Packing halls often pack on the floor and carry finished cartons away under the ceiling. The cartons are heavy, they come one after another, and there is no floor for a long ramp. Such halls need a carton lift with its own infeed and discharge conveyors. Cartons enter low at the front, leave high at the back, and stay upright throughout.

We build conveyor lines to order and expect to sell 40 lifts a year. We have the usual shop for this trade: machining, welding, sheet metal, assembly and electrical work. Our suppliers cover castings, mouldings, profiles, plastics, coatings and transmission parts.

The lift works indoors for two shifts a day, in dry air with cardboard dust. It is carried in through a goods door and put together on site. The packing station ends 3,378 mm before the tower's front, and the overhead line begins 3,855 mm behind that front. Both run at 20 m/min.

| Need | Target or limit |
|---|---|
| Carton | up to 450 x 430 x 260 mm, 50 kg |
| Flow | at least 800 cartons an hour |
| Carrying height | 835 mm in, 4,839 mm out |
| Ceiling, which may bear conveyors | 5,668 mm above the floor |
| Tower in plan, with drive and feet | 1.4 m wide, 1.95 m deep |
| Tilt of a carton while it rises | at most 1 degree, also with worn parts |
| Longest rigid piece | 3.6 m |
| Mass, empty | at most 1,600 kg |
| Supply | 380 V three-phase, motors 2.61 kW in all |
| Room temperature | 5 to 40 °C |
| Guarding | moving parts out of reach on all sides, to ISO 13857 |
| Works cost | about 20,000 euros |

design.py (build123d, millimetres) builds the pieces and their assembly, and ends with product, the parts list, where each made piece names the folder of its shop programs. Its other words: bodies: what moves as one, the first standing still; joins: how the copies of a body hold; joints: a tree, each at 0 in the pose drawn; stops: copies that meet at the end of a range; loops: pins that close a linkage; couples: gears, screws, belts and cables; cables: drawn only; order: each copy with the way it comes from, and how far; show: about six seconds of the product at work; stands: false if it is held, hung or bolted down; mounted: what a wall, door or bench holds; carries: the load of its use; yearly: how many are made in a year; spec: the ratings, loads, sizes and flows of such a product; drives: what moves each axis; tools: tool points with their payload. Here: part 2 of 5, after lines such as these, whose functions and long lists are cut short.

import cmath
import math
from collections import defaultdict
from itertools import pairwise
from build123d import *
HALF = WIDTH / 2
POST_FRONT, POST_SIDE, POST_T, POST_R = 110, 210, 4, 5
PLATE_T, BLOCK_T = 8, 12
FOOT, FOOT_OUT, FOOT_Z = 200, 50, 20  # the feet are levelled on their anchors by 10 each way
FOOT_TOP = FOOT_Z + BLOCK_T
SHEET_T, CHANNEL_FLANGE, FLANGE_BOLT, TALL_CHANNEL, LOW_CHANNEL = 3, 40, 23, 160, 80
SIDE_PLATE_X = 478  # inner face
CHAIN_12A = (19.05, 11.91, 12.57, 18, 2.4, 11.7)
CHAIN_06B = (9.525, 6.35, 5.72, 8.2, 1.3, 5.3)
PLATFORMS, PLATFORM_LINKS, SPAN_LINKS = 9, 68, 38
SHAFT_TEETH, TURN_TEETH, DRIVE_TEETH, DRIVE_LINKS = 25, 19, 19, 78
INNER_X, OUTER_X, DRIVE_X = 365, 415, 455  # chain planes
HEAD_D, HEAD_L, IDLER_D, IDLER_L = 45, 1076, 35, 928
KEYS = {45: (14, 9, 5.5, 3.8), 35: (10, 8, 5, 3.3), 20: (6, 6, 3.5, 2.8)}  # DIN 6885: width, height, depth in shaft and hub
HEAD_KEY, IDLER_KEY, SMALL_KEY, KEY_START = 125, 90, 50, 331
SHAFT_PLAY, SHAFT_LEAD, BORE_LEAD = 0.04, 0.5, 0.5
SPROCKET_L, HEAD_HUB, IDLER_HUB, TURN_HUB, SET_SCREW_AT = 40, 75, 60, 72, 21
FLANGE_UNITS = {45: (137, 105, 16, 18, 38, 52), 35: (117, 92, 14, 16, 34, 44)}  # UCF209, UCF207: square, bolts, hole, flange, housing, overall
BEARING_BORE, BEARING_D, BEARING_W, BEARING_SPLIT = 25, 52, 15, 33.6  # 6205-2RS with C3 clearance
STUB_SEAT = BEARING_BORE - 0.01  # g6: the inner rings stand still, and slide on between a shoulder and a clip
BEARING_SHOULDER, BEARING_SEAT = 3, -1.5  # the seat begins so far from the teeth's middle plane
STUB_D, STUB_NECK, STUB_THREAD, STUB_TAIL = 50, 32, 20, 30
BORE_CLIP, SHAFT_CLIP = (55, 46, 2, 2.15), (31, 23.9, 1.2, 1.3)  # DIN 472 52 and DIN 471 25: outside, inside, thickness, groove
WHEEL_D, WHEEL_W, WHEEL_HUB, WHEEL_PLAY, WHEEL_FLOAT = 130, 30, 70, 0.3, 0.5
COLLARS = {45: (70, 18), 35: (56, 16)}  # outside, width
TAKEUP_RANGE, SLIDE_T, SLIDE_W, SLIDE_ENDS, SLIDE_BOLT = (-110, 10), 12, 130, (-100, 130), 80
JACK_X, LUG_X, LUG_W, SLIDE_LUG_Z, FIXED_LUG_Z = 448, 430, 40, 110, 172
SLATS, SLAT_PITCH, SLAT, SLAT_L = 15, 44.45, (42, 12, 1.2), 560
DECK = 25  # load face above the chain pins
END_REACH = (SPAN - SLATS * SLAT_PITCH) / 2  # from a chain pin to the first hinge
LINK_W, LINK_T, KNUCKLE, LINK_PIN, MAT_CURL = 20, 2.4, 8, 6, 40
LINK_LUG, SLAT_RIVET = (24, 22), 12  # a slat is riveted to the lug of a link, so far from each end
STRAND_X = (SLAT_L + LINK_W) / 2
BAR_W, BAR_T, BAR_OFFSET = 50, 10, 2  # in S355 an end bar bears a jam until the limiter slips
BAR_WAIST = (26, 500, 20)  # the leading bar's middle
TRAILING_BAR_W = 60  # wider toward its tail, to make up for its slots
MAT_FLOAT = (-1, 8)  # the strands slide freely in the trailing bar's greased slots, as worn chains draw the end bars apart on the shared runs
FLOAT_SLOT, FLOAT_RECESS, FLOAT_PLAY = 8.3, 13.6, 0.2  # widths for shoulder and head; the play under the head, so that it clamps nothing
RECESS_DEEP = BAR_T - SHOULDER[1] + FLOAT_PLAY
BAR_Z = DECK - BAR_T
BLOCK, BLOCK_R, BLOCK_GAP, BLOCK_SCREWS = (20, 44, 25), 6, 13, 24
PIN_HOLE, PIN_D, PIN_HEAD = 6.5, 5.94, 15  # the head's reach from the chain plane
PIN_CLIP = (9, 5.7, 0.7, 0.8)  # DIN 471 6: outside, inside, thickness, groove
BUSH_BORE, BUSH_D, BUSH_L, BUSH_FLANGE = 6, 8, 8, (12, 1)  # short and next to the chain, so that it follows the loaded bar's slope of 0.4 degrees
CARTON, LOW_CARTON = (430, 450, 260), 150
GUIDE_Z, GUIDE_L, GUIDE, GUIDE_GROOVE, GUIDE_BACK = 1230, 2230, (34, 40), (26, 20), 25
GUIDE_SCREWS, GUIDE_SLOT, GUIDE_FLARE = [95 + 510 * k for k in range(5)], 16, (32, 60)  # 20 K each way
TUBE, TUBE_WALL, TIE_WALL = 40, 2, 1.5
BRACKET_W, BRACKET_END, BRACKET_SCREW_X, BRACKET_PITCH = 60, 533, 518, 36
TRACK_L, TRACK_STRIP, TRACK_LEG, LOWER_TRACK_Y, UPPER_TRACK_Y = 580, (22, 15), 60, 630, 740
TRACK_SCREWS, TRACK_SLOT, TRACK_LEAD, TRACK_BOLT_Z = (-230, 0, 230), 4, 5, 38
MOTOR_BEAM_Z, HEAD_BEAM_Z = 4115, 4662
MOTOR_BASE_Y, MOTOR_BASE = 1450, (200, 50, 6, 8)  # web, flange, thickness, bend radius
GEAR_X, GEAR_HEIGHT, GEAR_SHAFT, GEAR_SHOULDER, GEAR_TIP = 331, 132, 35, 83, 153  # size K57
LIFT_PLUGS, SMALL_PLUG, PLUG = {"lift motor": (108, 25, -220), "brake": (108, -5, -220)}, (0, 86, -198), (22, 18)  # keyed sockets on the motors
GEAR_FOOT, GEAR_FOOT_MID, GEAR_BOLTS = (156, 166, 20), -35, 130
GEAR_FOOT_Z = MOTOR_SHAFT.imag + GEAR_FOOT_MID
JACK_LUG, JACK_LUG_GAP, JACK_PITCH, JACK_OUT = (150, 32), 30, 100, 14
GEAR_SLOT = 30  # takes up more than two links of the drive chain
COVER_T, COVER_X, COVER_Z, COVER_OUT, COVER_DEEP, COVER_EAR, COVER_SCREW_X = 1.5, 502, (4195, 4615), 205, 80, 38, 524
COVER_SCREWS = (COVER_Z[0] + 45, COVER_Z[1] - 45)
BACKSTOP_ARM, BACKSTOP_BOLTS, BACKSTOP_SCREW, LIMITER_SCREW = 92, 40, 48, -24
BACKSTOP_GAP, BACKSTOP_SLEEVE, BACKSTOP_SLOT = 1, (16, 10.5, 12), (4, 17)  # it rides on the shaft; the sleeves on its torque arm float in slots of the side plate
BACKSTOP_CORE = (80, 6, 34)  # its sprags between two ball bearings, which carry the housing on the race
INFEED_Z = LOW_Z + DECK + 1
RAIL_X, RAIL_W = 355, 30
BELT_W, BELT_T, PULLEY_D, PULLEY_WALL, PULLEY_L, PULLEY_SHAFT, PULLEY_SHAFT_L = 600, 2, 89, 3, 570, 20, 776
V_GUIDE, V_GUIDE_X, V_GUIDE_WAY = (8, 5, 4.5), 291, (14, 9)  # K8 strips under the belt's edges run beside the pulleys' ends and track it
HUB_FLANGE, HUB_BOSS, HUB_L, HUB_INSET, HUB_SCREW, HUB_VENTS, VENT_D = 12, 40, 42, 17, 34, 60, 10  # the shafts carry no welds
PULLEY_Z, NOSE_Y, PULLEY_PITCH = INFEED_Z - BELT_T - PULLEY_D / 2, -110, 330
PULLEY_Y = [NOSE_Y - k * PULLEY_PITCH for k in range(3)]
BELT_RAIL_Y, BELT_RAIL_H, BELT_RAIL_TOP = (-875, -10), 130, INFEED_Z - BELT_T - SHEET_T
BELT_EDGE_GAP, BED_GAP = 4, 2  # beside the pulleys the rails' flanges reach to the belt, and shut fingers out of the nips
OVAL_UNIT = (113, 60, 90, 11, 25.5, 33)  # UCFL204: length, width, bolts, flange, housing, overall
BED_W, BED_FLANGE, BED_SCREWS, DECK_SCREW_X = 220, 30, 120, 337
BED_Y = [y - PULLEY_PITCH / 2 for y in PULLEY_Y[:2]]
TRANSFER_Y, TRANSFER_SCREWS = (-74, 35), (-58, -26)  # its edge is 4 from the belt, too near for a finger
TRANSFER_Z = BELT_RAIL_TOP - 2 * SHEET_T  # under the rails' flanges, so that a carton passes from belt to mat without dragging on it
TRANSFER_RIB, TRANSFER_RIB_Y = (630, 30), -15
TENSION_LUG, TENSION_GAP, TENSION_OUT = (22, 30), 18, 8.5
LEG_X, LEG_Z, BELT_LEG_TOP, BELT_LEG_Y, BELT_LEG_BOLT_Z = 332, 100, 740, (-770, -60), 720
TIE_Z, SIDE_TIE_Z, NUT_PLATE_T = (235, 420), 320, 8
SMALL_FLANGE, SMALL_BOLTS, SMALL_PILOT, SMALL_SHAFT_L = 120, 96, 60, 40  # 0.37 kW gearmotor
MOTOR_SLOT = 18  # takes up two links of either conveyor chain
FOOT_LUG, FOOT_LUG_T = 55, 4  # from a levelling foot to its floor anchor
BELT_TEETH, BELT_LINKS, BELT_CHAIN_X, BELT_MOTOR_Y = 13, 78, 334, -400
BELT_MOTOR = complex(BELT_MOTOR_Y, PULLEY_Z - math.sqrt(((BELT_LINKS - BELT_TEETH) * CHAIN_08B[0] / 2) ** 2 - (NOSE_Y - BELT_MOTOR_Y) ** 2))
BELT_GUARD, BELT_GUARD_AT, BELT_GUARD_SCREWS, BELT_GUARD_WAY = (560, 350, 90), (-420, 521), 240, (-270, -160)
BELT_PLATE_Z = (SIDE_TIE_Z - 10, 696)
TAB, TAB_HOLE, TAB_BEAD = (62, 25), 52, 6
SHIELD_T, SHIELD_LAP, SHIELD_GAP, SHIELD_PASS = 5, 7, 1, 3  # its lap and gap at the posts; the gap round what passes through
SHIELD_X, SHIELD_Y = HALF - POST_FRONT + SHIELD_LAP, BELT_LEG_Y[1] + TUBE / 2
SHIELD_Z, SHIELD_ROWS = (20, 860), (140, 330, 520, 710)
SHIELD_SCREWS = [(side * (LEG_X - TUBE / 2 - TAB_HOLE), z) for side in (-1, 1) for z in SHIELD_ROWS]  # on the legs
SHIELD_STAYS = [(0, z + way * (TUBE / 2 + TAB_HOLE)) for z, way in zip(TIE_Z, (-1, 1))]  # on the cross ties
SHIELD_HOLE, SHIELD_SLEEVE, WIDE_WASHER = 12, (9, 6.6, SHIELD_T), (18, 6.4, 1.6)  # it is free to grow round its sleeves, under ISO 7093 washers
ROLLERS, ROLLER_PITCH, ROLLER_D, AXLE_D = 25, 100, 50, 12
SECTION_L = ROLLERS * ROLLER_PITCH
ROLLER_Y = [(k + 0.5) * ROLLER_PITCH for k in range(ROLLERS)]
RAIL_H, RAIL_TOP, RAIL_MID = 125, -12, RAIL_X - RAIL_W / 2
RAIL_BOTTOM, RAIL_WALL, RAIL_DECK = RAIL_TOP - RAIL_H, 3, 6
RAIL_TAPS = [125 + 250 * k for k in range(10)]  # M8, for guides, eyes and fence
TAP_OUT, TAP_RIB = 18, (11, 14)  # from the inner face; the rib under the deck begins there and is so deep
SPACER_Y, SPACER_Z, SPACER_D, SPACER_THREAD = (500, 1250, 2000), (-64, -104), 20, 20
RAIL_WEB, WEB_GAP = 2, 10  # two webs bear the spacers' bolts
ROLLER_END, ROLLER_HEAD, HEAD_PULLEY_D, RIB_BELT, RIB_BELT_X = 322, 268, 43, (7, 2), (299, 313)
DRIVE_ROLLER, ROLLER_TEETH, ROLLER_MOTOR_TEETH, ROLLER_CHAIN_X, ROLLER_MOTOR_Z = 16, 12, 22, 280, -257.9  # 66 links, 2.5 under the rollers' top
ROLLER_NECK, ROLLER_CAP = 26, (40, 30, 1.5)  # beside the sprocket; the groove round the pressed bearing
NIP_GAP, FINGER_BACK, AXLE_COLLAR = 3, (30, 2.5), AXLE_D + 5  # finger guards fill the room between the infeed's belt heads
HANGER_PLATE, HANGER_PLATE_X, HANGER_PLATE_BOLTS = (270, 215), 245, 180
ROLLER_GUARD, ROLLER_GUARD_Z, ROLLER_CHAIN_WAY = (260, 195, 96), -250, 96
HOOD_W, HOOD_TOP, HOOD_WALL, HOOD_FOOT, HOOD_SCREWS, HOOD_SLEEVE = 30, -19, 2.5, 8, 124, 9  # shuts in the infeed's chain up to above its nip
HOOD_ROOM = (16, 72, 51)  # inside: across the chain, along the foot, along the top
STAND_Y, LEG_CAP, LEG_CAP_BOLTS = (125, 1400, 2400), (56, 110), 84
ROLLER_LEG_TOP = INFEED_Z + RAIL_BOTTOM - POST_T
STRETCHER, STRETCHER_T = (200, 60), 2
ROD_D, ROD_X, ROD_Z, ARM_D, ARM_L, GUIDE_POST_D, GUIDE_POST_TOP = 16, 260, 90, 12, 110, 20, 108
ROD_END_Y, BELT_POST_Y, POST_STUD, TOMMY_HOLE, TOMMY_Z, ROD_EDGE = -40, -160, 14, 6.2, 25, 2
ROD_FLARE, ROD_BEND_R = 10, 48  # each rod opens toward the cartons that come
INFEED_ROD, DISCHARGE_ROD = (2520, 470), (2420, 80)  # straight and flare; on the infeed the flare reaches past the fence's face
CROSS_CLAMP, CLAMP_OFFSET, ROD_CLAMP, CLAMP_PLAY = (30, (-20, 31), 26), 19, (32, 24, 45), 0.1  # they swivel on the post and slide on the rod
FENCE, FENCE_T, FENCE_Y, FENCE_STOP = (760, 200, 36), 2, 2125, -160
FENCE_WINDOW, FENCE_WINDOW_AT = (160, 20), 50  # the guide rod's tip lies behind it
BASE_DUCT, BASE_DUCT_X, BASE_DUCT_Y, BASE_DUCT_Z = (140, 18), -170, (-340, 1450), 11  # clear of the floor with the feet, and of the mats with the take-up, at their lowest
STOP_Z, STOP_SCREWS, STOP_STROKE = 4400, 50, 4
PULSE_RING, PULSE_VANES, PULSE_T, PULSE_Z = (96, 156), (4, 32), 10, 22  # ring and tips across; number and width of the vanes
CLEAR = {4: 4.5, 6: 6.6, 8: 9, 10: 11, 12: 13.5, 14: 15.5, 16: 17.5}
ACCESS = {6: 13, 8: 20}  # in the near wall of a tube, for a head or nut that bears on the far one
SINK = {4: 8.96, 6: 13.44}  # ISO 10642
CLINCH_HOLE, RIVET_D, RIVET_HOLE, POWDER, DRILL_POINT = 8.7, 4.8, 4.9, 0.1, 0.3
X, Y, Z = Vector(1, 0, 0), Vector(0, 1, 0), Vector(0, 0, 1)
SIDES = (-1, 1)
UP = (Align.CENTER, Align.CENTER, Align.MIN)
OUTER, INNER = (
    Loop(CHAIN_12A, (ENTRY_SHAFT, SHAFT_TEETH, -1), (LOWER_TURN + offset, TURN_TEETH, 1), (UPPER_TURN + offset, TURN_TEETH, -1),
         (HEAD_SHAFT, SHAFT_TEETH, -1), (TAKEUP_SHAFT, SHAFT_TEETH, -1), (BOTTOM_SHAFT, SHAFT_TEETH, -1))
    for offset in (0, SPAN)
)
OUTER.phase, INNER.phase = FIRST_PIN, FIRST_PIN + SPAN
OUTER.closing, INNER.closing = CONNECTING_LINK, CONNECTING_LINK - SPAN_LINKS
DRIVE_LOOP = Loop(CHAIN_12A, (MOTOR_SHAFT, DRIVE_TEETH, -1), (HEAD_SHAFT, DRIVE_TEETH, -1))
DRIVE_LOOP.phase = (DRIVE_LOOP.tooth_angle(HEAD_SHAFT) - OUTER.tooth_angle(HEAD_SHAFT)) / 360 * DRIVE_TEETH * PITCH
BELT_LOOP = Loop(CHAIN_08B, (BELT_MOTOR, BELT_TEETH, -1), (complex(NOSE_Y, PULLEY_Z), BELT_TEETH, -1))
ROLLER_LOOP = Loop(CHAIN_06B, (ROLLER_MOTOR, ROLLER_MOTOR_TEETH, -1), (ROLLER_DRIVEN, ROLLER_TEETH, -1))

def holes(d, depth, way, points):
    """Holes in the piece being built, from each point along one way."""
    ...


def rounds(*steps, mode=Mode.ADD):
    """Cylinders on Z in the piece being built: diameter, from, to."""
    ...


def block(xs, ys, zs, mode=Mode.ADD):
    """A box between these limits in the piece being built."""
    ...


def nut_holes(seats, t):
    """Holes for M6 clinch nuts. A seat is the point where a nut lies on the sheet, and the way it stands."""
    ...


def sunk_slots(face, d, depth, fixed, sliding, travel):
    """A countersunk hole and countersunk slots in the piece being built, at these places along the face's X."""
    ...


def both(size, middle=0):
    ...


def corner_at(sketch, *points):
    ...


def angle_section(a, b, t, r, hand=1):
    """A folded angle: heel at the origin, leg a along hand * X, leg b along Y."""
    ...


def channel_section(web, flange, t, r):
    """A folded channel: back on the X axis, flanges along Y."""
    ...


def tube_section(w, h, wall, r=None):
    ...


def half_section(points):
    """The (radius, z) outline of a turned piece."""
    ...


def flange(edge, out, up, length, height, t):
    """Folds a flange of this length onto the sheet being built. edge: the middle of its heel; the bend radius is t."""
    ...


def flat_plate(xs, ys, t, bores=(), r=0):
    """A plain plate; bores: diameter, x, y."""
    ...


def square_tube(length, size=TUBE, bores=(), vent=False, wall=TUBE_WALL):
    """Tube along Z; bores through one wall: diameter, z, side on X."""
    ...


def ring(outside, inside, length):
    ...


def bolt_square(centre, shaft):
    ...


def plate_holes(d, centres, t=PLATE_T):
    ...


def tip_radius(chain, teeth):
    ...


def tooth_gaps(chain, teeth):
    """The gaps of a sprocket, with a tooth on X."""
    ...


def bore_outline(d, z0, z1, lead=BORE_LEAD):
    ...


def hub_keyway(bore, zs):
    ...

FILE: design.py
def make_pulse_ring(tapped=True):
    """Sits on the hub of a turning sprocket; its vanes pass the rotation sensor."""
    (body, tips), (count, wide) = PULSE_RING, PULSE_VANES
    with BuildPart() as part:
        with BuildSketch():
            with PolarLocations(tips / 4, count, start_angle=180 / count):
                Rectangle(tips / 2 + 2, wide)
            Circle(tips / 2, mode=Mode.INTERSECT)
            Circle(body / 2)
        extrude(amount=PULSE_T)
        rounds((TURN_HUB + 0.3, 0, PULSE_T), mode=Mode.SUBTRACT)
        holes(6, body / 2, Y, [(0, 0, PULSE_T / 2)] * tapped)
    return part.part


def wheel_outline():
    """From the flat face to the hub's end; z = 0 is the middle of the strand."""
    rim, hub, half, end = WHEEL_D / 2, WHEEL_HUB / 2, WHEEL_W / 2, KEY_START - WHEEL_FLOAT - STRAND_X
    return [(rim - 1, -half), (rim, 1 - half), (rim, half - 1), (rim - 1, half), (hub + 2, half), (hub, half + 2), (hub, end - 1), (hub - 1, end)]


def mat_wheel(shaft):
    outline = wheel_outline()
    with BuildPart() as part:
        revolve(half_section(outline + bore_outline(shaft + WHEEL_PLAY, outline[0][1], outline[-1][1])), Axis.Z)
    return part.part


def make_head_mat_wheel():
    return mat_wheel(HEAD_D)


def make_idler_mat_wheel():
    return mat_wheel(IDLER_D)


def make_collar(shaft):
    outside, wide = COLLARS[shaft]
    with BuildPart() as part:
        add(ring(outside, shaft, wide))
        holes(8, outside / 2, Y, [(0, 0, wide / 2)])
    return part.part


def stub_outline(plane):
    """From the bearing end to the threaded end; z = 0 is the chain plane."""
    nose, shoulder, plate = BEARING_SEAT - 4.5, BEARING_SEAT + 2 * BEARING_W, SIDE_PLATE_X - plane
    seat, neck, body, thread, tail = STUB_SEAT / 2, STUB_NECK / 2, STUB_D / 2, STUB_THREAD / 2, plate + STUB_TAIL
    return [(seat - 1, nose), (seat, nose + 1), (seat, shoulder), (neck, shoulder), (neck, shoulder + 8), (body, shoulder + 17),
            (body, plate), (thread, plate), (thread, tail - 1.5), (thread - 1.5, tail)]


def stub_axle(plane):
    outline = stub_outline(plane)
    with BuildPart() as part:
        revolve(half_section([(0, outline[0][1]), *outline, (0, outline[-1][1])]), Axis.Z)
        with Locations((0, 0, BEARING_SEAT - SHAFT_CLIP[3])):
            add(ring(SHAFT_CLIP[0], SHAFT_CLIP[1], SHAFT_CLIP[3]), mode=Mode.SUBTRACT)
    return part.part


def make_short_stub_axle():
    return stub_axle(OUTER_X)


def make_long_stub_axle():
    return stub_axle(INNER_X)


def keyed_shaft(d, length, key, stations):
    """Bright bar along Z, centred, with DIN 6885 keyways toward X."""
    width, _, deep, _ = KEYS[d]
    with BuildPart() as part:
        Cylinder((d - SHAFT_PLAY) / 2, length)
        chamfer(part.edges().filter_by(GeomType.CIRCLE), SHAFT_LEAD)
        for z in stations:
            with BuildSketch(Plane.YZ.offset(d / 2 - deep)):
                with Locations((0, z)):
                    SlotOverall(key, width, rotation=90)
            extrude(amount=deep, mode=Mode.SUBTRACT)
    return part.part


HEAD_BAR = (HEAD_D, HEAD_L, HEAD_KEY, both(2 * KEY_START + HEAD_KEY))
IDLER_BAR = (IDLER_D, IDLER_L, IDLER_KEY, both(2 * KEY_START + IDLER_KEY))
NOSE_BAR = (PULLEY_SHAFT, PULLEY_SHAFT_L, SMALL_KEY, (BELT_CHAIN_X + 3 - SMALL_KEY / 2,))  # one key under sprocket and hub
PULLEY_BAR = (PULLEY_SHAFT, PULLEY_SHAFT_L, 0, ())


def make_head_shaft():
    return keyed_shaft(*HEAD_BAR)


def make_idler_shaft():
    return keyed_shaft(*IDLER_BAR)


def make_key(shaft, length):
    width, height, _, _ = KEYS[shaft]
    with BuildPart() as part:
        with BuildSketch():
            SlotOverall(length - 0.2, width - 0.02)
        extrude(amount=height)
    return part.part


def flange_housing(shaft):
    square, _, hole, foot, high, _ = FLANGE_UNITS[shaft]
    with BuildPart() as part:
        with BuildSketch():
            RectangleRounded(square, square, 14)
        extrude(amount=foot)
        rounds((shaft + 55, foot, high))
        chamfer(part.edges().sort_by(Axis.Z)[-1], 5)
        rounds((shaft + 25.1, 0, high), (shaft + 45, 0, 7), mode=Mode.SUBTRACT)
        plate_holes(hole, bolt_square(0, shaft), foot)
        with Locations(Plane(origin=(0, shaft / 2 + 26, foot + 7), z_dir=Y)):  # grease nipple
            Cylinder(3.5, 13, align=UP)
    return part.part


def bearing_insert(shaft, race, high, overall, screw):
    with BuildPart() as part:
        rounds((race, 8, high - 2), (shaft + 12, 3, overall))
        rounds((shaft, 0, overall), mode=Mode.SUBTRACT)
        holes(screw, shaft, Y, [(0, 0, (high + overall) / 2)])
    return part.part


def make_head_bearing_housing():
    return flange_housing(HEAD_D)


def make_head_bearing_insert():
    return bearing_insert(HEAD_D, HEAD_D + 25, *FLANGE_UNITS[HEAD_D][4:], 6)


def make_idler_bearing_housing():
    return flange_housing(IDLER_D)


def make_idler_bearing_insert():
    return bearing_insert(IDLER_D, IDLER_D + 25, *FLANGE_UNITS[IDLER_D][4:], 6)


def make_bearing_inner_ring():
    return ring(BEARING_SPLIT, BEARING_BORE, BEARING_W)


def make_bearing_outer_ring():
    return ring(BEARING_D, BEARING_SPLIT + 0.4, BEARING_W)


def circlip(outside, inside, t, gap):
    with BuildPart() as part:
        add(ring(outside, inside, t))
        block((0, outside), both(gap), (0, t), mode=Mode.SUBTRACT)
    return part.part


def make_bore_clip():
    return circlip(*BORE_CLIP[:3], gap=14)


def make_shaft_clip():
    return circlip(*SHAFT_CLIP[:3], gap=2)


def roller_chain(loop, every=0):
    """An endless chain in the XY plane. Every so many links a bush is left open for an extended pin."""
    pitch, roller, inside, high, plate, _ = loop.chain
    count = round(loop.length / pitch)
    step = loop.length / count
    pins = [Plane(origin=(p.real, p.imag)) for p, _ in (loop.at(loop.phase + k * step) for k in range(count))]
    opened = (*range(0, count, every), loop.closing) if every else ()
    waists = [(*loop.at(loop.phase + (k + along) * step), rise * high) for k in range(count) for along, rise in ((-0.2, 0.5), (0.2, 0.5), (0.5, 0.33))]
    outer, inner = (Wire.make_polygon([(q.real, q.imag) for q in (p + side * heading * rise for p, heading, rise in waists)]) for side in (1j, -1j))
    plates = Face(outer, [inner, *[Wire.make_circle(3, pins[k]) for k in opened]])
    sides = [Solid.extrude(Pos(Z=side * inside / 2) * plates, Z * side * 2 * plate) for side in SIDES]
    plain, bush = Solid.make_cylinder(roller / 2, inside), ring(roller, 6, inside).solid()
    rollers = [pin.offset(-inside / 2) * (bush if k in opened else plain) for k, pin in enumerate(pins)]
    return sides[0].fuse(sides[1], *rollers, glue=True)


def make_outer_chain():
    return roller_chain(OUTER, PLATFORM_LINKS)


def make_inner_chain():
    return roller_chain(INNER, PLATFORM_LINKS)


# ---------------------------------------------------------------- take-up, guides and tracks


def make_takeup_slide():
    taps = [(12, c.real, c.imag) for c in bolt_square(0, IDLER_D)] + [(12, 0, y) for y in both(2 * SLIDE_BOLT)]
    return flat_plate(both(SLIDE_W), SLIDE_ENDS, SLIDE_T, taps, r=6)


def make_slide_lug():
    return flat_plate((LUG_X - JACK_X, SIDE_PLATE_X - SLIDE_T - JACK_X), both(LUG_W), BLOCK_T, [(CLEAR[16], 0, 0)])


def make_fixed_lug():
    return flat_plate((LUG_X - JACK_X, SIDE_PLATE_X - JACK_X), both(LUG_W), BLOCK_T, [(CLEAR[16], 0, 0)])


def make_takeup_tie():
    return flat_plate(both(2 * JACK_X + 32), both(LUG_W), PLATE_T, [(CLEAR[16], x, 0) for x in both(2 * JACK_X)], r=4)


def make_chain_guide():
    """Its back lies on x = 0, and the groove opens toward X."""
    deep, wide = GUIDE
    floor = deep - GUIDE_GROOVE[0]
    with BuildPart() as part:
        block((0, deep), both(wide), (0, GUIDE_L))
        block((floor, deep), both(GUIDE_GROOVE[1]), (0, GUIDE_L), mode=Mode.SUBTRACT)
        with BuildSketch(Plane.YZ.offset(floor)):
            Polygon(*[(y, 0) for y in both(GUIDE_FLARE[0])], *[(y, GUIDE_FLARE[1]) for y in both(-GUIDE_GROOVE[1])], align=None)
        extrude(amount=GUIDE_GROOVE[0], mode=Mode.SUBTRACT)
        sunk_slots(Plane(origin=(floor, 0, 0), x_dir=Z, z_dir=X), 6, floor, GUIDE_SCREWS[0], GUIDE_SCREWS[1:], GUIDE_SLOT)
    return part.part


def make_guide_upright():
    return square_tube(GUIDE_L, bores=[(d, z, side) for z in GUIDE_SCREWS for d, side in ((CLEAR[6], 1), (ACCESS[8], -1))])


def guide_bracket(plane):
    return flat_plate((plane + GUIDE_BACK + TUBE - BRACKET_SCREW_X, BRACKET_END - BRACKET_SCREW_X), both(BRACKET_W), POST_T,
                      [(CLEAR[6], 0, y) for y in both(BRACKET_PITCH)], r=3)


def make_short_guide_bracket():
    return guide_bracket(OUTER_X)


def make_long_guide_bracket():
    return guide_bracket(INNER_X)


def track_shelf(plane):
    """Shelf along X, leg along Y, length along Z."""
    reach = SIDE_PLATE_X - plane
    with BuildPart() as part:
        extrude(angle_section(reach + TRACK_STRIP[0] / 2, TRACK_LEG, POST_T, POST_R), TRACK_L / 2, both=True)
        holes(4, POST_T, Y, [(reach, 0, z) for z in TRACK_SCREWS])
        holes(CLEAR[8], POST_T, X, [(0, TRACK_BOLT_Z, z) for z in TRACK_SCREWS[::2]])
    return part.part


def make_lower_track_shelf():
    return track_shelf(INNER_X)


def make_upper_track_shelf():
    return track_shelf(OUTER_X)


def make_wear_strip():
    wide, high = TRACK_STRIP
    with BuildPart() as part:
        block(both(wide), both(TRACK_L), (-high, 0))
        chamfer(part.edges().filter_by(Axis.X).group_by(Axis.Z)[-1], TRACK_LEAD)
        sunk_slots(Plane(origin=(0, 0, 0), x_dir=Y, z_dir=Z), 4, high, TRACK_SCREWS[1], TRACK_SCREWS[::2], TRACK_SLOT)
    return part.part


# ---------------------------------------------------------------- platforms


def make_slat():
    with BuildPart() as part:
        extrude(tube_section(*SLAT, r=2), SLAT_L / 2, both=True)
        holes(RIVET_HOLE, SLAT[2], Y, [(0, -SLAT[1] / 2, z) for z in both(SLAT_L - 2 * SLAT_RIVET)])
    return part.part


def strand_link(top):
    """A cranked link of the one-way strand in the piece being built: pin at y = 0, bush at the next hinge.
    The plates' shoulders above the pins butt under load, and part when the mat curls."""
    outer, inner, crank = LINK_W / 2, LINK_W / 2 - LINK_T - 0.2, both(4, SLAT_PITCH / 2)
    for side in SIDES:
        for face, hinge, end in ((outer, 0, crank[1]), (inner, SLAT_PITCH, crank[0])):
            block(both(LINK_T, side * (face - LINK_T / 2)), (hinge, end), both(2 * KNUCKLE))
            with Locations((side * (face - LINK_T / 2), hinge)):
                Cylinder(KNUCKLE, LINK_T, rotation=(0, 90, 0))
        plate = both(LINK_T, side * (outer - LINK_T / 2))
        block((side * (inner - LINK_T), side * outer), crank, both(2 * KNUCKLE))
        block(plate, (KNUCKLE + 0.5, crank[1]), (KNUCKLE, KNUCKLE + 1))
        block(plate, (0.02, SLAT_PITCH - 0.02), (KNUCKLE + 1, top))
    Cylinder(LINK_PIN / 2 - 0.03, LINK_W, rotation=(0, 90, 0))
    with Locations((0, SLAT_PITCH)):
        Cylinder(LINK_PIN / 2 + 2, 2 * inner, rotation=(0, 90, 0))
    holes(LINK_PIN, LINK_W, X, [(-LINK_W / 2, SLAT_PITCH, 0)])


LUG_HOLE = Vector(-LINK_W / 2 - SLAT_RIVET, SLAT_PITCH / 2, DECK - SLAT[1] - LINK_T)  # on the lug's underside


def make_strand_link():
    root, ys, seat = LINK_T - LINK_W / 2, both(LINK_LUG[1], SLAT_PITCH / 2), DECK - SLAT[1]
    with BuildPart() as part:
        strand_link(DECK)
        block((-LINK_W / 2, root), ys, (seat, DECK), mode=Mode.SUBTRACT)
        block((-LINK_W / 2 - LINK_LUG[0], root), ys, (LUG_HOLE.Z, seat))
        holes(RIVET_HOLE, LINK_T, Z, [LUG_HOLE])
    return part.part


def make_strand_end_link():
    with BuildPart() as part:
        strand_link(BAR_Z)
        block(both(LINK_W), (KNUCKLE + 0.5, SLAT_PITCH - KNUCKLE - 0.5), (-KNUCKLE, BAR_Z))
        holes(6, 18, -Z, [(0, SLAT_PITCH / 2, BAR_Z)])
    return part.part


def bar_screws(plane):
    """Two screws into each block and one into each strand; y = 0 is the chain pin, the mat lies toward Y."""
    blocks = [(side * (plane - BLOCK_GAP - BLOCK[0] / 2), y) for side in SIDES for y in both(BLOCK_SCREWS)]
    return blocks + [(side * STRAND_X, END_REACH - SLAT_PITCH / 2) for side in SIDES]


def end_bar(plane, screws, wide=BAR_W):
    """An end bar in the piece being built."""
    edge = BAR_OFFSET + BAR_W / 2
    block(both(2 * (plane - BLOCK_GAP)), (edge - wide, edge), (-BAR_T, 0))
    with Locations(*screws):
        CounterSinkHole(CLEAR[6] / 2, SINK[6] / 2, BAR_T, 90)


def make_leading_bar():
    (front, rear), (wide, long, run) = both(BAR_W, BAR_OFFSET), BAR_WAIST
    with BuildPart() as part:
        end_bar(INNER_X, bar_screws(INNER_X))
        with BuildSketch():
            Polygon(*[(x, front) for x in both(long + 2 * run)], *[(x, rear - wide) for x in both(-long)], align=None)
        extrude(amount=-BAR_T, mode=Mode.SUBTRACT)
    return part.part


def make_trailing_bar():
    screws = bar_screws(OUTER_X)
    with BuildPart() as part:
        end_bar(OUTER_X, screws[:4], TRAILING_BAR_W)
        for wide, deep in ((FLOAT_RECESS, RECESS_DEEP), (FLOAT_SLOT, BAR_T)):
            with BuildSketch():
                with Locations(*[(x, y + sum(MAT_FLOAT) / 2) for x, y in screws[4:]]):
                    SlotCenterToCenter(MAT_FLOAT[1] - MAT_FLOAT[0], wide, rotation=90)
            extrude(amount=-deep, mode=Mode.SUBTRACT)
    return part.part


def make_attachment_block():
    """Swivels on the chain's extended pin, which lies on X. The bush's seat is on the chain's side, toward X."""
    wide, long, high = BLOCK
    with BuildPart() as part:
        block(both(wide), both(long), (BAR_Z - high, BAR_Z))
        fillet(part.edges().filter_by(Axis.X).group_by(Axis.Z)[0], BLOCK_R)
        holes(BUSH_D, BUSH_L, -X, [(wide / 2, 0, 0)])
        with Locations(Plane.YZ.offset(wide / 2 - BUSH_L)):
            Cone(BUSH_D / 2, 0, DRILL_POINT * BUSH_D, rotation=(180, 0, 0), align=UP, mode=Mode.SUBTRACT)
        holes(PIN_HOLE, wide, X, [(-wide / 2, 0, 0)])
        holes(6, high, -Z, [(0, y, BAR_Z) for y in both(BLOCK_SCREWS)])
    return part.part


def make_block_bush():
    """Its flange lies on the block, at z = 0."""
    ends = BUSH_FLANGE[1] - BUSH_L, BUSH_FLANGE[1]
    with BuildPart() as part:
        rounds((BUSH_D + 0.04, *ends), (BUSH_FLANGE[0], 0, ends[1]))
        rounds((BUSH_BORE, *ends), mode=Mode.SUBTRACT)
    return part.part


CHAIN_SIDE = CHAIN_12A[2] / 2 + 2 * CHAIN_12A[4] + 0.1


def make_connecting_pin():
    with BuildPart() as part:
        rounds((9, -CHAIN_SIDE - 1.5, -CHAIN_SIDE), (PIN_D, -CHAIN_SIDE, CHAIN_SIDE), (9, CHAIN_SIDE, CHAIN_SIDE + 1.5))
    return part.part


def make_chain_pin():
    """Extended pin with its spacing washer; z = 0 is the chain plane, Z points to the platform."""
    side, clip = CHAIN_SIDE, BLOCK_GAP + BLOCK[0] + 0.1
    with BuildPart() as part:
        rounds((9, -PIN_HEAD, -side), (PIN_D, -side, clip), (11, side, BLOCK_GAP - BUSH_FLANGE[1] - 0.1),
               (PIN_CLIP[1], clip, clip + PIN_CLIP[3]), (PIN_D, clip + PIN_CLIP[3], clip + 3))
    return part.part


def make_pin_clip():
    return ring(*PIN_CLIP[:3])


def carton(wide, long, high):
    with BuildPart() as part:
        Box(wide, long, high, align=UP)
        block(both(wide - 8), both(long - 8), (4, high - 4), mode=Mode.SUBTRACT)
        block(both(2), both(long - 8), (high - 4, high), mode=Mode.SUBTRACT)  # between the flaps
    return part.part


def make_carton():
    return carton(*CARTON)


def make_low_carton():
    return carton(*CARTON[:2], LOW_CARTON)


# ---------------------------------------------------------------- lift drive


def make_motor_base():
    """Upright channel between the two rear beams; z = 0 is the middle of the reducer's bolts."""
    low, high = MOTOR_BEAM_Z + LOW_CHANNEL / 2, HEAD_BEAM_Z - LOW_CHANNEL / 2
    with BuildPart() as part:
        extrude(Pos(Z=low - GEAR_FOOT_Z) * channel_section(*MOTOR_BASE), high - low)
        with BuildSketch(Plane.XZ):
            with GridLocations(GEAR_BOLTS, GEAR_BOLTS, 2, 2):
                SlotCenterToCenter(GEAR_SLOT, CLEAR[12], rotation=90)
        extrude(amount=-MOTOR_BASE[2], mode=Mode.SUBTRACT)
    return part.part


def make_jack_lug():
    return flat_plate(both(JACK_LUG[0]), (0, JACK_LUG[1]), BLOCK_T, [(12, x, JACK_OUT) for x in both(JACK_PITCH)])


def finned_motor(d, length, cowl):
    """A motor from z = 0 down: end shield, finned frame, fan cowl, and the terminal box toward Y."""
    with BuildPart() as part:
        rounds((d - 8, -20, 0), (d - 24, -length, -20), (d, -length - cowl, -length))
        fillet(part.edges().sort_by(Axis.Z)[0], 16)
        with Locations((0, 0, -length)):
            with PolarLocations(d / 2 - 10, 20):
                Box(14, 3, length - 20, align=UP)
        block(both(0.6 * d), (d / 4, d / 2 + 42), (-0.6 * d - 30, -30))
    return part.part


def make_lift_gearmotor():
    """Helical-bevel reducer with brake motor: output on X, foot toward -Y, motor downward."""
    wide, long, thick = GEAR_FOOT
    with BuildPart() as part:
        with BuildSketch(Plane.YZ) as side:
            Polygon((thick - GEAR_HEIGHT, -140), (78, -140), (78, 78), (-60, 78), (thick - GEAR_HEIGHT, 40), align=None)
            fillet(corner_at(side, (78, 78)), 60)
        extrude(amount=52, both=True)
        block(both(wide), (-GEAR_HEIGHT, thick - GEAR_HEIGHT), both(long, GEAR_FOOT_MID))
        Cylinder(58, 2 * GEAR_SHOULDER - 8, rotation=(0, 90, 0))
        rounds((150, -190, -140))
        with Locations(*[Plane(origin=(0, 78, z), z_dir=Y) for z in (-125, -60, 5)]):  # drain, level and filler plugs
            Cylinder(8, 5, align=UP)
        with Locations(Pos(Z=-190) * Rot(Z=-90)):
            add(finned_motor(176, 200, 150))
        with Locations(*LIFT_PLUGS.values()):
            rounds((PLUG[0], 0, PLUG[1]))
        holes(GEAR_SHAFT + 5.1, 60, -X, [(GEAR_SHOULDER, 0, 0)])
        holes(CLEAR[12], thick, Y, [(x, -GEAR_HEIGHT, z) for x in both(GEAR_BOLTS) for z in both(GEAR_BOLTS, GEAR_FOOT_MID)])
    return part.part


def output_shaft(d, length, inside):
    """A gearmotor's shaft with its key; z = 0 is the shoulder."""
    width, height, deep, _ = KEYS[d]
    with BuildPart() as part:
        rounds((d + 5, -inside, 0), (d - SHAFT_PLAY, 0, length))
        chamfer(part.edges().sort_by(Axis.Z)[-1], 1)
        block((0, d / 2 + height - deep), both(width - 0.02), (4, length - 4))
    return part.part


def make_lift_gearmotor_shaft():
    return output_shaft(GEAR_SHAFT, GEAR_TIP - GEAR_SHOULDER, 59.8)


def make_torque_limiter():
    """Hub, linings, plate sprocket, disc spring and threaded ring with three bolts; z = 0 is the chain plane."""
    ends, half = (GEAR_X + GEAR_SHOULDER - DRIVE_X, GEAR_X + GEAR_TIP - DRIVE_X), CHAIN_12A[5] / 2
    with BuildPart() as part:
        rounds((58, *ends), (88, -half - 9, half + 9), (2 * tip_radius(CHAIN_12A, DRIVE_TEETH), -half, half), (84, 19, 29))
        extrude(tooth_gaps(CHAIN_12A, DRIVE_TEETH), half, both=True, mode=Mode.SUBTRACT)
        with BuildSketch(Plane.XY.offset(29)):
            with PolarLocations(35.5, 3):
                RegularPolygon(5.5, 6)
        extrude(amount=5)
        rounds((GEAR_SHAFT, *ends), mode=Mode.SUBTRACT)
        hub_keyway(GEAR_SHAFT, ends)
        holes(8, 30, Y, [(0, 0, LIMITER_SCREW)])
    return part.part


def make_drive_chain():
    return roller_chain(DRIVE_LOOP)


def make_backstop_housing():
    core, low, high = BACKSTOP_CORE
    with BuildPart() as part:
        rounds((100, 0, 40))
        block((-BACKSTOP_ARM - 14, 0), both(BACKSTOP_BOLTS + 28), (0, 14))
        rounds((65.1, 0, 40), (core + 0.1, low - 0.1, high + 0.1), mode=Mode.SUBTRACT)
        holes(10, 14, Z, [(-BACKSTOP_ARM, y, 0) for y in both(BACKSTOP_BOLTS)])
    return part.part


def make_backstop_race():
    with BuildPart() as part:
        rounds((65, 2, 56), BACKSTOP_CORE)
        rounds((HEAD_D, 2, 56), mode=Mode.SUBTRACT)
        hub_keyway(HEAD_D, (2, 56))
        holes(8, 33, Y, [(0, 0, BACKSTOP_SCREW)])
    return part.part


def make_backstop_sleeve():
    return ring(*BACKSTOP_SLEEVE)


def make_drive_cover():
    """Its face lies on z = 0 and its sides rise; the ear at x = 0 is folded the other way, onto the post."""
    high, bend = COVER_Z[1] - COVER_Z[0], 2 * COVER_T
    with BuildPart() as part:
        block((bend, COVER_OUT - bend), both(high - 2 * bend), (0, COVER_T))
        flange((COVER_OUT, 0, 0), X, Z, high - 2 * bend - 2, COVER_DEEP, COVER_T)
        for side in SIDES:
            flange((COVER_OUT / 2, side * high / 2, 0), Y * side, Z, COVER_OUT - 2 * bend - 2, COVER_DEEP, COVER_T)
        flange((0, 0, COVER_T), -X, -Z, high - 2 * bend - 2, COVER_EAR, COVER_T)
        holes(CLEAR[6], COVER_T, X, [(0, z - sum(COVER_Z) / 2, COVER_X - COVER_SCREW_X) for z in COVER_SCREWS])
    return part.part


# ---------------------------------------------------------------- metering belt


DECK_SCREWS = [y for bed in BED_Y for y in both(BED_SCREWS, bed)]
TRANSFER_NUTS = [((x, y, 0), -Z) for x in both(2 * DECK_SCREW_X) for y in TRANSFER_SCREWS]


def deck_nuts(side):
    return [((side * (DECK_SCREW_X - RAIL_X), SHEET_T, y), Y) for y in DECK_SCREWS]

def belt_rail(side):
    """Top flange along X toward the belt, web along Y (downward); Z is the tower's Y."""
    drop, wide = BELT_RAIL_TOP - PULLEY_Z, RAIL_X - BELT_W / 2 - BELT_EDGE_GAP
    with BuildPart() as part:
        extrude(Pos(Z=BELT_RAIL_Y[0]) * angle_section(wide, BELT_RAIL_H, SHEET_T, SHEET_T, -side), BELT_RAIL_Y[1] - BELT_RAIL_Y[0], dir=Z)
        for y in BED_Y:
            block((-side * wide, -side * RAIL_W), (0, SHEET_T), both(BED_W + 2 * BED_GAP, y), mode=Mode.SUBTRACT)
        with BuildSketch(Plane.YZ):
            for offset, d in ((0, PULLEY_SHAFT + 6), *[(y, CLEAR[10]) for y in both(OVAL_UNIT[2])]):
                with Locations(*[(drop, y + offset) for y in PULLEY_Y[:2]]):
                    Circle(d / 2)
                with Locations((drop, PULLEY_Y[2] + offset)):  # the tail pulley tensions the belt
                    SlotCenterToCenter(16, d, rotation=90)
            with Locations(*[(BELT_RAIL_TOP - BELT_LEG_BOLT_Z, y) for y in BELT_LEG_Y]):
                Circle(CLEAR[10] / 2)
        extrude(amount=SHEET_T, both=True, mode=Mode.SUBTRACT)
        nut_holes(deck_nuts(side), SHEET_T)
        for d, stations in ((CLEAR[6], TRANSFER_SCREWS), (CLEAR[8], [BELT_POST_Y] + [NOSE_Y] * (side < 0))):
            holes(d, SHEET_T, Y, [(side * (DECK_SCREW_X - RAIL_X), 0, y) for y in stations])
    return part.part


def make_belt_rail_left():
    return belt_rail(-1)


def make_belt_rail_right():
    return belt_rail(1)


def make_tension_lug():
    return flat_plate((0, TENSION_LUG[0]), both(TENSION_LUG[1]), PLATE_T, [(8, TENSION_OUT, 0)])


def make_pulley_shell():
    return ring(PULLEY_D, PULLEY_D - 2 * PULLEY_WALL, PULLEY_L)


def hub_outline():
    """From the flange's inner face to the end of the boss."""
    rim, boss = PULLEY_D / 2 - PULLEY_WALL - 0.15, HUB_BOSS / 2
    return [(rim - 1, 0), (rim, 1), (rim, HUB_FLANGE - 0.5), (rim - 0.5, HUB_FLANGE), (boss + 2, HUB_FLANGE), (boss, HUB_FLANGE + 2),
            (boss, HUB_L - 1), (boss - 1, HUB_L)]


def make_pulley_hub():
    with BuildPart() as part:
        revolve(half_section(hub_outline() + bore_outline(PULLEY_SHAFT, 0, HUB_L)), Axis.Z)
        hub_keyway(PULLEY_SHAFT, (0, HUB_L))
        holes(6, HUB_BOSS / 2, Y, [(0, 0, HUB_SCREW)])
        holes(VENT_D, HUB_FLANGE, Z, [(x, 0, 0) for x in both(HUB_VENTS)])  # vent for welding and drain for plating
    return part.part


def make_nose_shaft():
    return keyed_shaft(*NOSE_BAR)


def make_pulley_shaft():
    return keyed_shaft(*PULLEY_BAR)


def make_pulley_bearing_housing():
    long, wide, bolts, foot, high, _ = OVAL_UNIT
    with BuildPart() as part:
        with BuildSketch() as outline:
            Polygon((long / 2 + 16, 0), (0, wide / 2 + 5), (-long / 2 - 16, 0), (0, -wide / 2 - 5), align=None)
            fillet(corner_at(outline, (long, 0), (-long, 0)), 10)
            fillet(corner_at(outline, (0, wide), (0, -wide)), wide / 2 + 8)
            Rectangle(long, 2 * wide, mode=Mode.INTERSECT)
        extrude(amount=foot)
        rounds((wide - 2, foot, high))
        chamfer(part.edges().sort_by(Axis.Z)[-1], 4)
        rounds((40.1, 0, high), mode=Mode.SUBTRACT)
        holes(12, foot, Z, [(x, 0, 0) for x in both(bolts)])
    return part.part


def make_pulley_bearing_insert():
    return bearing_insert(PULLEY_SHAFT, 40, *OVAL_UNIT[4:], 6)


def flat_belt(centres, d, width, t):
    with BuildPart() as part:
        with BuildSketch():
            SlotCenterToCenter(centres, d + 2 * t)
            SlotCenterToCenter(centres, d, mode=Mode.SUBTRACT)
        extrude(amount=width / 2, both=True)
    return part.part


def make_metering_belt():
    base, high, tip = V_GUIDE
    with BuildPart() as part:
        add(flat_belt(2 * PULLEY_PITCH, PULLEY_D, BELT_W, BELT_T))
        for z in both(2 * V_GUIDE_X):
            with Locations((0, 0, z)):
                add(flat_belt(2 * PULLEY_PITCH, PULLEY_D - 2 * high, base, high))
        crests = [edge for edge in part.edges() if any(abs(abs(edge.center().Z) - z) < 0.01 for z in both(base, V_GUIDE_X))
                  and edge.bounding_box().max.Y < PULLEY_D / 2 - 1 and edge.bounding_box().min.Y > 1 - PULLEY_D / 2]
        chamfer(crests, (base - tip) / 2)
    return part.part


def make_slider_bed(slotted=True):
    """Its top lies on y = 0; the ears at its ends rest on the rails, and the belt's guide strips pass through two slots."""
    with BuildPart() as part:
        extrude(channel_section(BED_W, BED_FLANGE, SHEET_T, SHEET_T), RAIL_X - RAIL_W - SHEET_T, both=True)
        block(both(BED_W - 40), (0, SHEET_T), both(2 * RAIL_X - 12))
        holes(CLEAR[6], SHEET_T, Y, [(x, 0, z) for x in both(BED_SCREWS) for z in both(2 * DECK_SCREW_X)])
        for z in both(2 * V_GUIDE_X) if slotted else ():
            block(both(BED_W), (0, V_GUIDE_WAY[1]), both(V_GUIDE_WAY[0], z), mode=Mode.SUBTRACT)
    return part.part


def make_transfer_plate():
    return flat_plate(both(2 * RAIL_X - 12), TRANSFER_Y, SHEET_T, [(CLINCH_HOLE, x, y) for (x, y, _), _ in TRANSFER_NUTS], r=4)


def make_transfer_rib():
    return flat_plate(both(TRANSFER_RIB[0]), (0, TRANSFER_RIB[1]), POST_T)


def motor_holes():
    return [(SMALL_PILOT + 0.4, 0, 0)] + [(CLEAR[8], x, y) for x in both(SMALL_BOLTS) for y in both(SMALL_BOLTS)]


def make_belt_motor_plate():
    """Its upper ears lap the legs, and its lower edge the side tie."""
    (front, rear), (low, top) = [y - BELT_MOTOR.real for y in BELT_LEG_Y], [z - BELT_MOTOR.imag for z in BELT_PLATE_Z]
    with BuildPart() as part:
        with BuildSketch():
            Polygon((front + 55, low), (rear - 55, low), (rear - 55, -20), (rear, 35), (rear, top), (front, top), (front, 35), (front + 55, -20), align=None)
            for d, x, y in motor_holes():
                with Locations((x, y)):
                    SlotCenterToCenter(MOTOR_SLOT, d, rotation=90, mode=Mode.SUBTRACT)
        extrude(amount=POST_T)
    return part.part


def make_conveyor_gearmotor():
    """Flange-mounted helical gearmotor; its face lies on z = 0."""
    with BuildPart() as part:
        with BuildSketch():
            RectangleRounded(SMALL_FLANGE, SMALL_FLANGE, 10)
        extrude(amount=-14)
        rounds((SMALL_PILOT, 0, 3), (108, -90, -14))
        with Locations((0, 0, -90)):
            add(finned_motor(130, 140, 60))
        with Locations(SMALL_PLUG):
            rounds((PLUG[0], -PLUG[1], 0))
        rounds((PULLEY_SHAFT + 5.1, -30, 3), mode=Mode.SUBTRACT)
        holes(8, 14, -Z, [(x, y, 0) for _, x, y in motor_holes()[1:]])
    return part.part


def make_conveyor_gearmotor_shaft():
    return output_shaft(PULLEY_SHAFT, SMALL_SHAFT_L, 29.8)


def make_belt_drive_chain():
    return roller_chain(BELT_LOOP)


def make_guard_tab():
    return flat_plate((0, TAB[0]), both(TAB[1]), PLATE_T, [(6, TAB_HOLE, 0)])


def chain_guard(size, screws, chain_way):
    """A tray with its face on z = 0. The chain leaves through the side toward Y; the rim stays clear of the tabs' welds."""
    long, high, deep = size
    bend = 2 * COVER_T
    with BuildPart() as part:
        block(both(long - 2 * bend), both(high - 2 * bend), (0, COVER_T))
        for side in SIDES:
            flange((side * long / 2, 0, 0), X * side, Z, high - 2 * bend - 2, deep - TAB_BEAD, COVER_T)
            flange((0, side * high / 2, 0), Y * side, Z, long - 2 * bend - 2, deep - TAB_BEAD, COVER_T)
        holes(CLEAR[6], long, X, [(-long / 2, y, deep - TAB_HOLE) for y in screws])
        block(chain_way, (high / 2 - COVER_T, high / 2), (deep - 44, deep), mode=Mode.SUBTRACT)
    return part.part


def make_belt_drive_guard():
    return chain_guard(BELT_GUARD, both(BELT_GUARD_SCREWS), BELT_GUARD_WAY)


def make_front_shield():
    """Its face lies on y = 0, and its edges are folded toward Y; X and Z are the tower's."""
    (low, top), flat, over_feet = SHIELD_Z, SHIELD_X - 2 * SHIELD_T, FOOT_TOP + SHIELD_PASS
    through = (0, SHIELD_T)
    with BuildPart() as part:
        extrude(Pos(Z=over_feet) * channel_section(2 * SHIELD_X, -SHIELD_Y - SHIELD_GAP, SHIELD_T, SHIELD_T), top - over_feet)
        block(both(2 * (HALF + FOOT_OUT - FOOT - SHIELD_PASS)), through, (low, over_feet))
        ways = [(both(2 * RAIL_X), (TRANSFER_Z - 2 * SHIELD_PASS, top)), (both(BASE_DUCT[0] + 2 * SHIELD_PASS, BASE_DUCT_X), (low, over_feet))]
        for side in SIDES:
            ways += [(both(SHEET_T + 2 * SHIELD_PASS, side * (RAIL_X - SHEET_T / 2)), (BELT_RAIL_TOP - BELT_RAIL_H - SHIELD_PASS, top)),
                     (both(TUBE, side * LEG_X), (low, over_feet))]
        for xs, zs in ways:
            block(xs, through, zs, mode=Mode.SUBTRACT)
        fillet(part.edges().filter_by(Axis.Y).filter_by_position(Axis.X, 1 - flat, flat - 1), SHIELD_PASS)
        holes(SHIELD_HOLE, SHIELD_T, Y, [(x, 0, z) for x, z in SHIELD_SCREWS + SHIELD_STAYS])
    return part.part


def make_shield_sleeve():
    return ring(*SHIELD_SLEEVE)


def make_belt_leg():
    return square_tube(BELT_LEG_TOP - LEG_Z, bores=[(CLEAR[10], BELT_LEG_BOLT_Z - LEG_Z, 1)])


def make_cross_tie():
    return square_tube(2 * LEG_X - TUBE, vent=True, wall=TIE_WALL)


def make_side_tie():
    return square_tube(BELT_LEG_Y[1] - BELT_LEG_Y[0] - TUBE, vent=True, wall=TIE_WALL)


def make_leg_nut_plate():
    return flat_plate(both(TUBE), both(TUBE), NUT_PLATE_T, [(CLEAR[16], 0, 0)], r=4)


def make_levelling_foot():
    with BuildPart() as part:
        revolve(half_section([(0, 0), (35, 0), (35, 6), (12, 18), (8, 18), (8, 140), (0, 140)]), Axis.Z)
        with BuildSketch(Plane.XY.offset(18)):
            RegularPolygon(9.5, 6, major_radius=False)
        extrude(amount=10)
        with BuildSketch():
            SlotCenterPoint((FOOT_LUG / 2, 0), (FOOT_LUG, 0), 30)
        extrude(amount=FOOT_LUG_T)
        holes(CLEAR[10], FOOT_LUG_T, Z, [(FOOT_LUG, 0, 0)])
    return part.part


# ---------------------------------------------------------------- roller conveyors


def rail_profile():
    """Outline and hollows of the extruded rail: x from the inner face outward, y from the top down. The slot takes M8 nuts."""
    w, h, t, mid = RAIL_W, RAIL_H, RAIL_WALL, RAIL_W / 2
    slot = [(4.3, h), (4.3, h - t), (6.7, h - t), (6.7, h - 14)]
    outline = [(0, 0), (w, 0), (w, 12), (w - 1.5, 13.5), (w - 1.5, h - 13.5), (w, h - 12), (w, h),
               *[(mid + x, y) for x, y in slot], *[(mid - x, y) for x, y in slot[::-1]], (0, h)]
    (upper, lower), outer = [both(WEB_GAP, RAIL_TOP - z) for z in SPACER_Z], w - 1.5 - t
    rooms = (RAIL_DECK, upper[0] - RAIL_WEB), upper, (upper[1] + RAIL_WEB, lower[0] - RAIL_WEB), lower, (lower[1] + RAIL_WEB, h - 14 - t)
    hollows = [[(t, y0), (outer, y0), (outer, y1), (t, y1)] for y0, y1 in rooms]
    hollows[0][1:2] = (TAP_RIB[0], RAIL_DECK), TAP_RIB, (outer, TAP_RIB[1])
    return outline, hollows


def make_roller_rail():
    outline, hollows = rail_profile()
    with BuildPart() as part:
        with BuildSketch():
            Polygon(*outline, align=None)
            for hollow in hollows:
                Polygon(*hollow, align=None, mode=Mode.SUBTRACT)
        extrude(amount=SECTION_L)
        holes(AXLE_D + 0.2, RAIL_WALL, X, [(0, RAIL_TOP + ROLLER_D / 2, z) for z in ROLLER_Y])
        holes(CLEAR[8], RAIL_W, X, [(0, RAIL_TOP - level, z) for z in SPACER_Y for level in SPACER_Z])
        holes(8, TAP_RIB[1], Y, [(TAP_OUT, 0, z) for z in RAIL_TAPS])
    return part.part


def make_rail_spacer():
    length = 2 * (RAIL_X - RAIL_W)
    with BuildPart() as part:
        Cylinder(SPACER_D / 2, length)
        for side in SIDES:
            holes(8, SPACER_THREAD, Z * -side, [(0, 0, side * length / 2)])
            holes(6.8, SPACER_THREAD + 5, Z * -side, [(0, 0, side * length / 2)])
    return part.part


def roller_body():
    r, neck, head, bore = ROLLER_D / 2, ROLLER_NECK / 2, HEAD_PULLEY_D / 2, AXLE_D / 2 + 0.05
    revolve(half_section([(bore, -ROLLER_END), (r - 3, -ROLLER_END), (r, 3 - ROLLER_END), (r, ROLLER_HEAD), (neck, ROLLER_HEAD),
                          (neck, ROLLER_HEAD + 24), (head, ROLLER_HEAD + 24), (head, ROLLER_END), (bore, ROLLER_END)]), Axis.Z)
    add(Pos(Z=-ROLLER_END) * ring(*ROLLER_CAP), mode=Mode.SUBTRACT)


def make_roller():
    with BuildPart() as part:
        roller_body()
        add(Pos(Z=ROLLER_HEAD) * ring(ROLLER_D, ROLLER_NECK, 24))
    return part.part


def make_drive_roller():
    wide = CHAIN_06B[5]
    with BuildPart() as part:
        roller_body()
        add(Pos(Z=ROLLER_CHAIN_X - wide / 2) * ring(2 * tip_radius(CHAIN_06B, ROLLER_TEETH), ROLLER_NECK, wide))
        extrude(Pos(Z=ROLLER_CHAIN_X) * tooth_gaps(CHAIN_06B, ROLLER_TEETH), wide, both=True, mode=Mode.SUBTRACT)
    return part.part


def make_roller_axle():
    with BuildPart() as part:
        Cylinder(AXLE_D / 2, 2 * (RAIL_X - RAIL_W) + 20)
        for z in (ROLLER_END + 0.2, RAIL_W - RAIL_X):
            rounds((AXLE_COLLAR, z, z + RAIL_X - RAIL_W - ROLLER_END - 0.2))
    return part.part


def make_finger_guard():
    """Lies inside a ribbed belt. Its back, against the rail on z = 0, is forked onto the axles of the two rollers."""
    high, back = FINGER_BACK
    with BuildPart() as part:
        for long, wide, d, deep in ((ROLLER_PITCH - 2, high, AXLE_COLLAR + 0.1, back),
                                    (ROLLER_PITCH, HEAD_PULLEY_D - 2, HEAD_PULLEY_D + 2 * NIP_GAP, RAIL_X - RAIL_W - ROLLER_HEAD - 25)):
            with BuildSketch():
                Rectangle(long, wide)
                with GridLocations(ROLLER_PITCH, 0, 2, 1):
                    Circle(d / 2, mode=Mode.SUBTRACT)
            extrude(amount=-deep)
    return part.part


def make_ribbed_belt():
    return flat_belt(ROLLER_PITCH, HEAD_PULLEY_D, *RIB_BELT)


def make_roller_drive_chain():
    return roller_chain(ROLLER_LOOP)


HOOD_NUTS = [((ROLLER_CHAIN_X - HANGER_PLATE_X, POST_T, z), Y) for z in both(HOOD_SCREWS)]


def make_roller_motor_bracket():
    """Flange along X under the rail, web along Y (downward)."""
    long, high = HANGER_PLATE
    with BuildPart() as part:
        extrude(angle_section(RAIL_X - HANGER_PLATE_X, high, POST_T, POST_R), long / 2, both=True)
        with BuildSketch(Plane.YZ):
            for d, z, y in motor_holes():
                with Locations((RAIL_BOTTOM - ROLLER_MOTOR_Z + y, z)):
                    SlotCenterToCenter(MOTOR_SLOT, d)
        extrude(amount=POST_T, mode=Mode.SUBTRACT)
        nut_holes(HOOD_NUTS, POST_T)
        holes(CLEAR[8], POST_T, Y, [(RAIL_MID - HANGER_PLATE_X, 0, z) for z in both(HANGER_PLATE_BOLTS)])
        with BuildSketch(Plane.XZ):
            with Locations((ROLLER_CHAIN_X - HANGER_PLATE_X, 0)):
                RectangleRounded(22, ROLLER_CHAIN_WAY, 4)
        extrude(amount=-POST_T, mode=Mode.SUBTRACT)
    return part.part


def make_roller_drive_guard():
    return chain_guard(ROLLER_GUARD, [0], both(ROLLER_CHAIN_WAY))


def make_chain_hood():
    """Stands on the motor bracket, at z = 0, and takes the driven roller's sprocket from below."""
    (wide, foot, top), high, axis = HOOD_ROOM, HOOD_TOP - RAIL_BOTTOM, -ROLLER_D / 2 - RAIL_BOTTOM
    with BuildPart() as part:
        block(both(HOOD_W), both(HOOD_SCREWS + 20), (0, HOOD_FOOT))
        for wall, mode in ((HOOD_WALL, Mode.ADD), (0, Mode.SUBTRACT)):
            with BuildSketch(Plane.YZ):
                Polygon(*[(y, 0) for y in both(foot + 2 * wall)], *[(y, high) for y in both(-top - 2 * wall)], align=None)
            extrude(amount=wide / 2 + wall, both=True, mode=mode)
        block(both(HOOD_W), both(ROLLER_NECK + 4), (axis, high), mode=Mode.SUBTRACT)
        holes(ROLLER_NECK + 4, HOOD_W, X, [(-HOOD_W / 2, 0, axis)])
        holes(HOOD_SLEEVE + 0.3, HOOD_FOOT, Z, [(0, y, 0) for y in both(HOOD_SCREWS)])
    return part.part


def make_hood_sleeve():
    return ring(HOOD_SLEEVE, CLEAR[6], HOOD_FOOT)


def make_roller_leg():
    return square_tube(ROLLER_LEG_TOP - LEG_Z)


def make_leg_cap():
    return flat_plate(both(LEG_CAP[0]), both(LEG_CAP[1]), POST_T, [(CLEAR[8], RAIL_MID - LEG_X, y) for y in both(LEG_CAP_BOLTS)], r=4)


def make_stretcher():
    """Ties the first two stands together, under the rollers."""
    with BuildPart() as part:
        extrude(channel_section(*STRETCHER, STRETCHER_T, STRETCHER_T), STAND_Y[1] - STAND_Y[0] + TUBE)
    return part.part


def guide_post_outline(seat):
    """From the top to the M8 stud; z = 0 is its seat on a rail, which lies so far from the top of the rollers."""
    r, top = GUIDE_POST_D / 2, GUIDE_POST_TOP - seat
    return [(r - 1, top), (r, top - 1), (r, 0), (3, 0), (3, -2), (4, -2), (4, -POST_STUD + 0.8), (3.2, -POST_STUD)]


def guide_post(seat):
    outline = guide_post_outline(seat)
    with BuildPart() as part:
        revolve(half_section([(0, outline[0][1]), *outline, (0, outline[-1][1])]), Axis.Z)
        holes(TOMMY_HOLE, GUIDE_POST_D, X, [(-GUIDE_POST_D / 2, 0, TOMMY_Z)])  # to screw it hard onto its shoulder, at any angle
    return part.part


def make_guide_post():
    return guide_post(RAIL_TOP)


def make_belt_guide_post():
    return guide_post(BELT_RAIL_TOP - INFEED_Z)


def make_cross_clamp():
    """The post lies on Z, and the arm along X."""
    wide, ys, high = CROSS_CLAMP
    with BuildPart() as part:
        block(both(wide), ys, both(high))
        fillet(part.edges().filter_by(Axis.Z), 5)
        rounds((GUIDE_POST_D + CLAMP_PLAY, *both(high)), mode=Mode.SUBTRACT)
        holes(ARM_D + CLAMP_PLAY, wide, X, [(-wide / 2, CLAMP_OFFSET, 0)])
        holes(8, -ys[0], -Y, [(0, 0, 0)])
        holes(8, high / 2, Z, [(0, CLAMP_OFFSET, 0)])
    return part.part


JAW_SCREW = Z.rotate(Axis.Y, ROD_CLAMP[2])


def make_rod_clamp():
    """The rod lies on Y, and the arm along X. The jaw stays behind the rod's face."""
    d, wide, _ = ROD_CLAMP
    with BuildPart() as part:
        Cylinder(d / 2, wide, rotation=(90, 0, 0))
        with Locations(Plane.YZ):
            rounds((ARM_D, 0, ARM_L))
        holes(ROD_D + CLAMP_PLAY, wide, Y, [(0, -wide / 2, 0)])
        block((-d, -ROD_D / 4), both(wide), both(d), mode=Mode.SUBTRACT)
        holes(6, d, JAW_SCREW, [(0, 0, 0)])
    return part.part


def guide_rod(straight, flare):
    """Along Z, with its far end bent out toward X."""
    with BuildPart() as part:
        with BuildLine():
            FilletPolyline((0, 0, 0), Z * straight, Z * straight + Z.rotate(Axis.Y, ROD_FLARE) * flare, radius=ROD_BEND_R)
        with BuildSketch():
            Circle(ROD_D / 2)
        sweep()
        chamfer(part.faces().filter_by(GeomType.PLANE).edges(), ROD_EDGE)
    return part.part


def make_guide_rod():
    return guide_rod(*INFEED_ROD)


def make_discharge_guide_rod():
    return guide_rod(*DISCHARGE_ROD)


def make_side_fence():
    """Its face toward the cartons lies on z = 0; the foot is toward -Y."""
    long, high, deep = FENCE
    bend = 2 * FENCE_T
    with BuildPart() as part:
        block(both(long - 2 * bend), (bend, high), (0, FENCE_T))
        flange((0, 0, 0), -Y, Z, long - 2 * bend - 4, deep, FENCE_T)
        for side in SIDES:
            flange((side * long / 2, (high + bend + 2) / 2, 0), X * side, Z, high - bend - 2, deep, FENCE_T)
        holes(CLEAR[8], FENCE_T, Y, [(y - FENCE_Y, 0, TAP_OUT) for y in RAIL_TAPS[7:]])
        holes(CLEAR[6], FENCE_T, Z, [(FENCE_STOP, y, 0) for y in both(STOP_SCREWS, high / 2 + 20)])
        with BuildSketch():
            with Locations((FENCE_WINDOW_AT, ROD_Z - RAIL_TOP)):
                RectangleRounded(*FENCE_WINDOW, 6)
        extrude(amount=FENCE_T, mode=Mode.SUBTRACT)
    return part.part
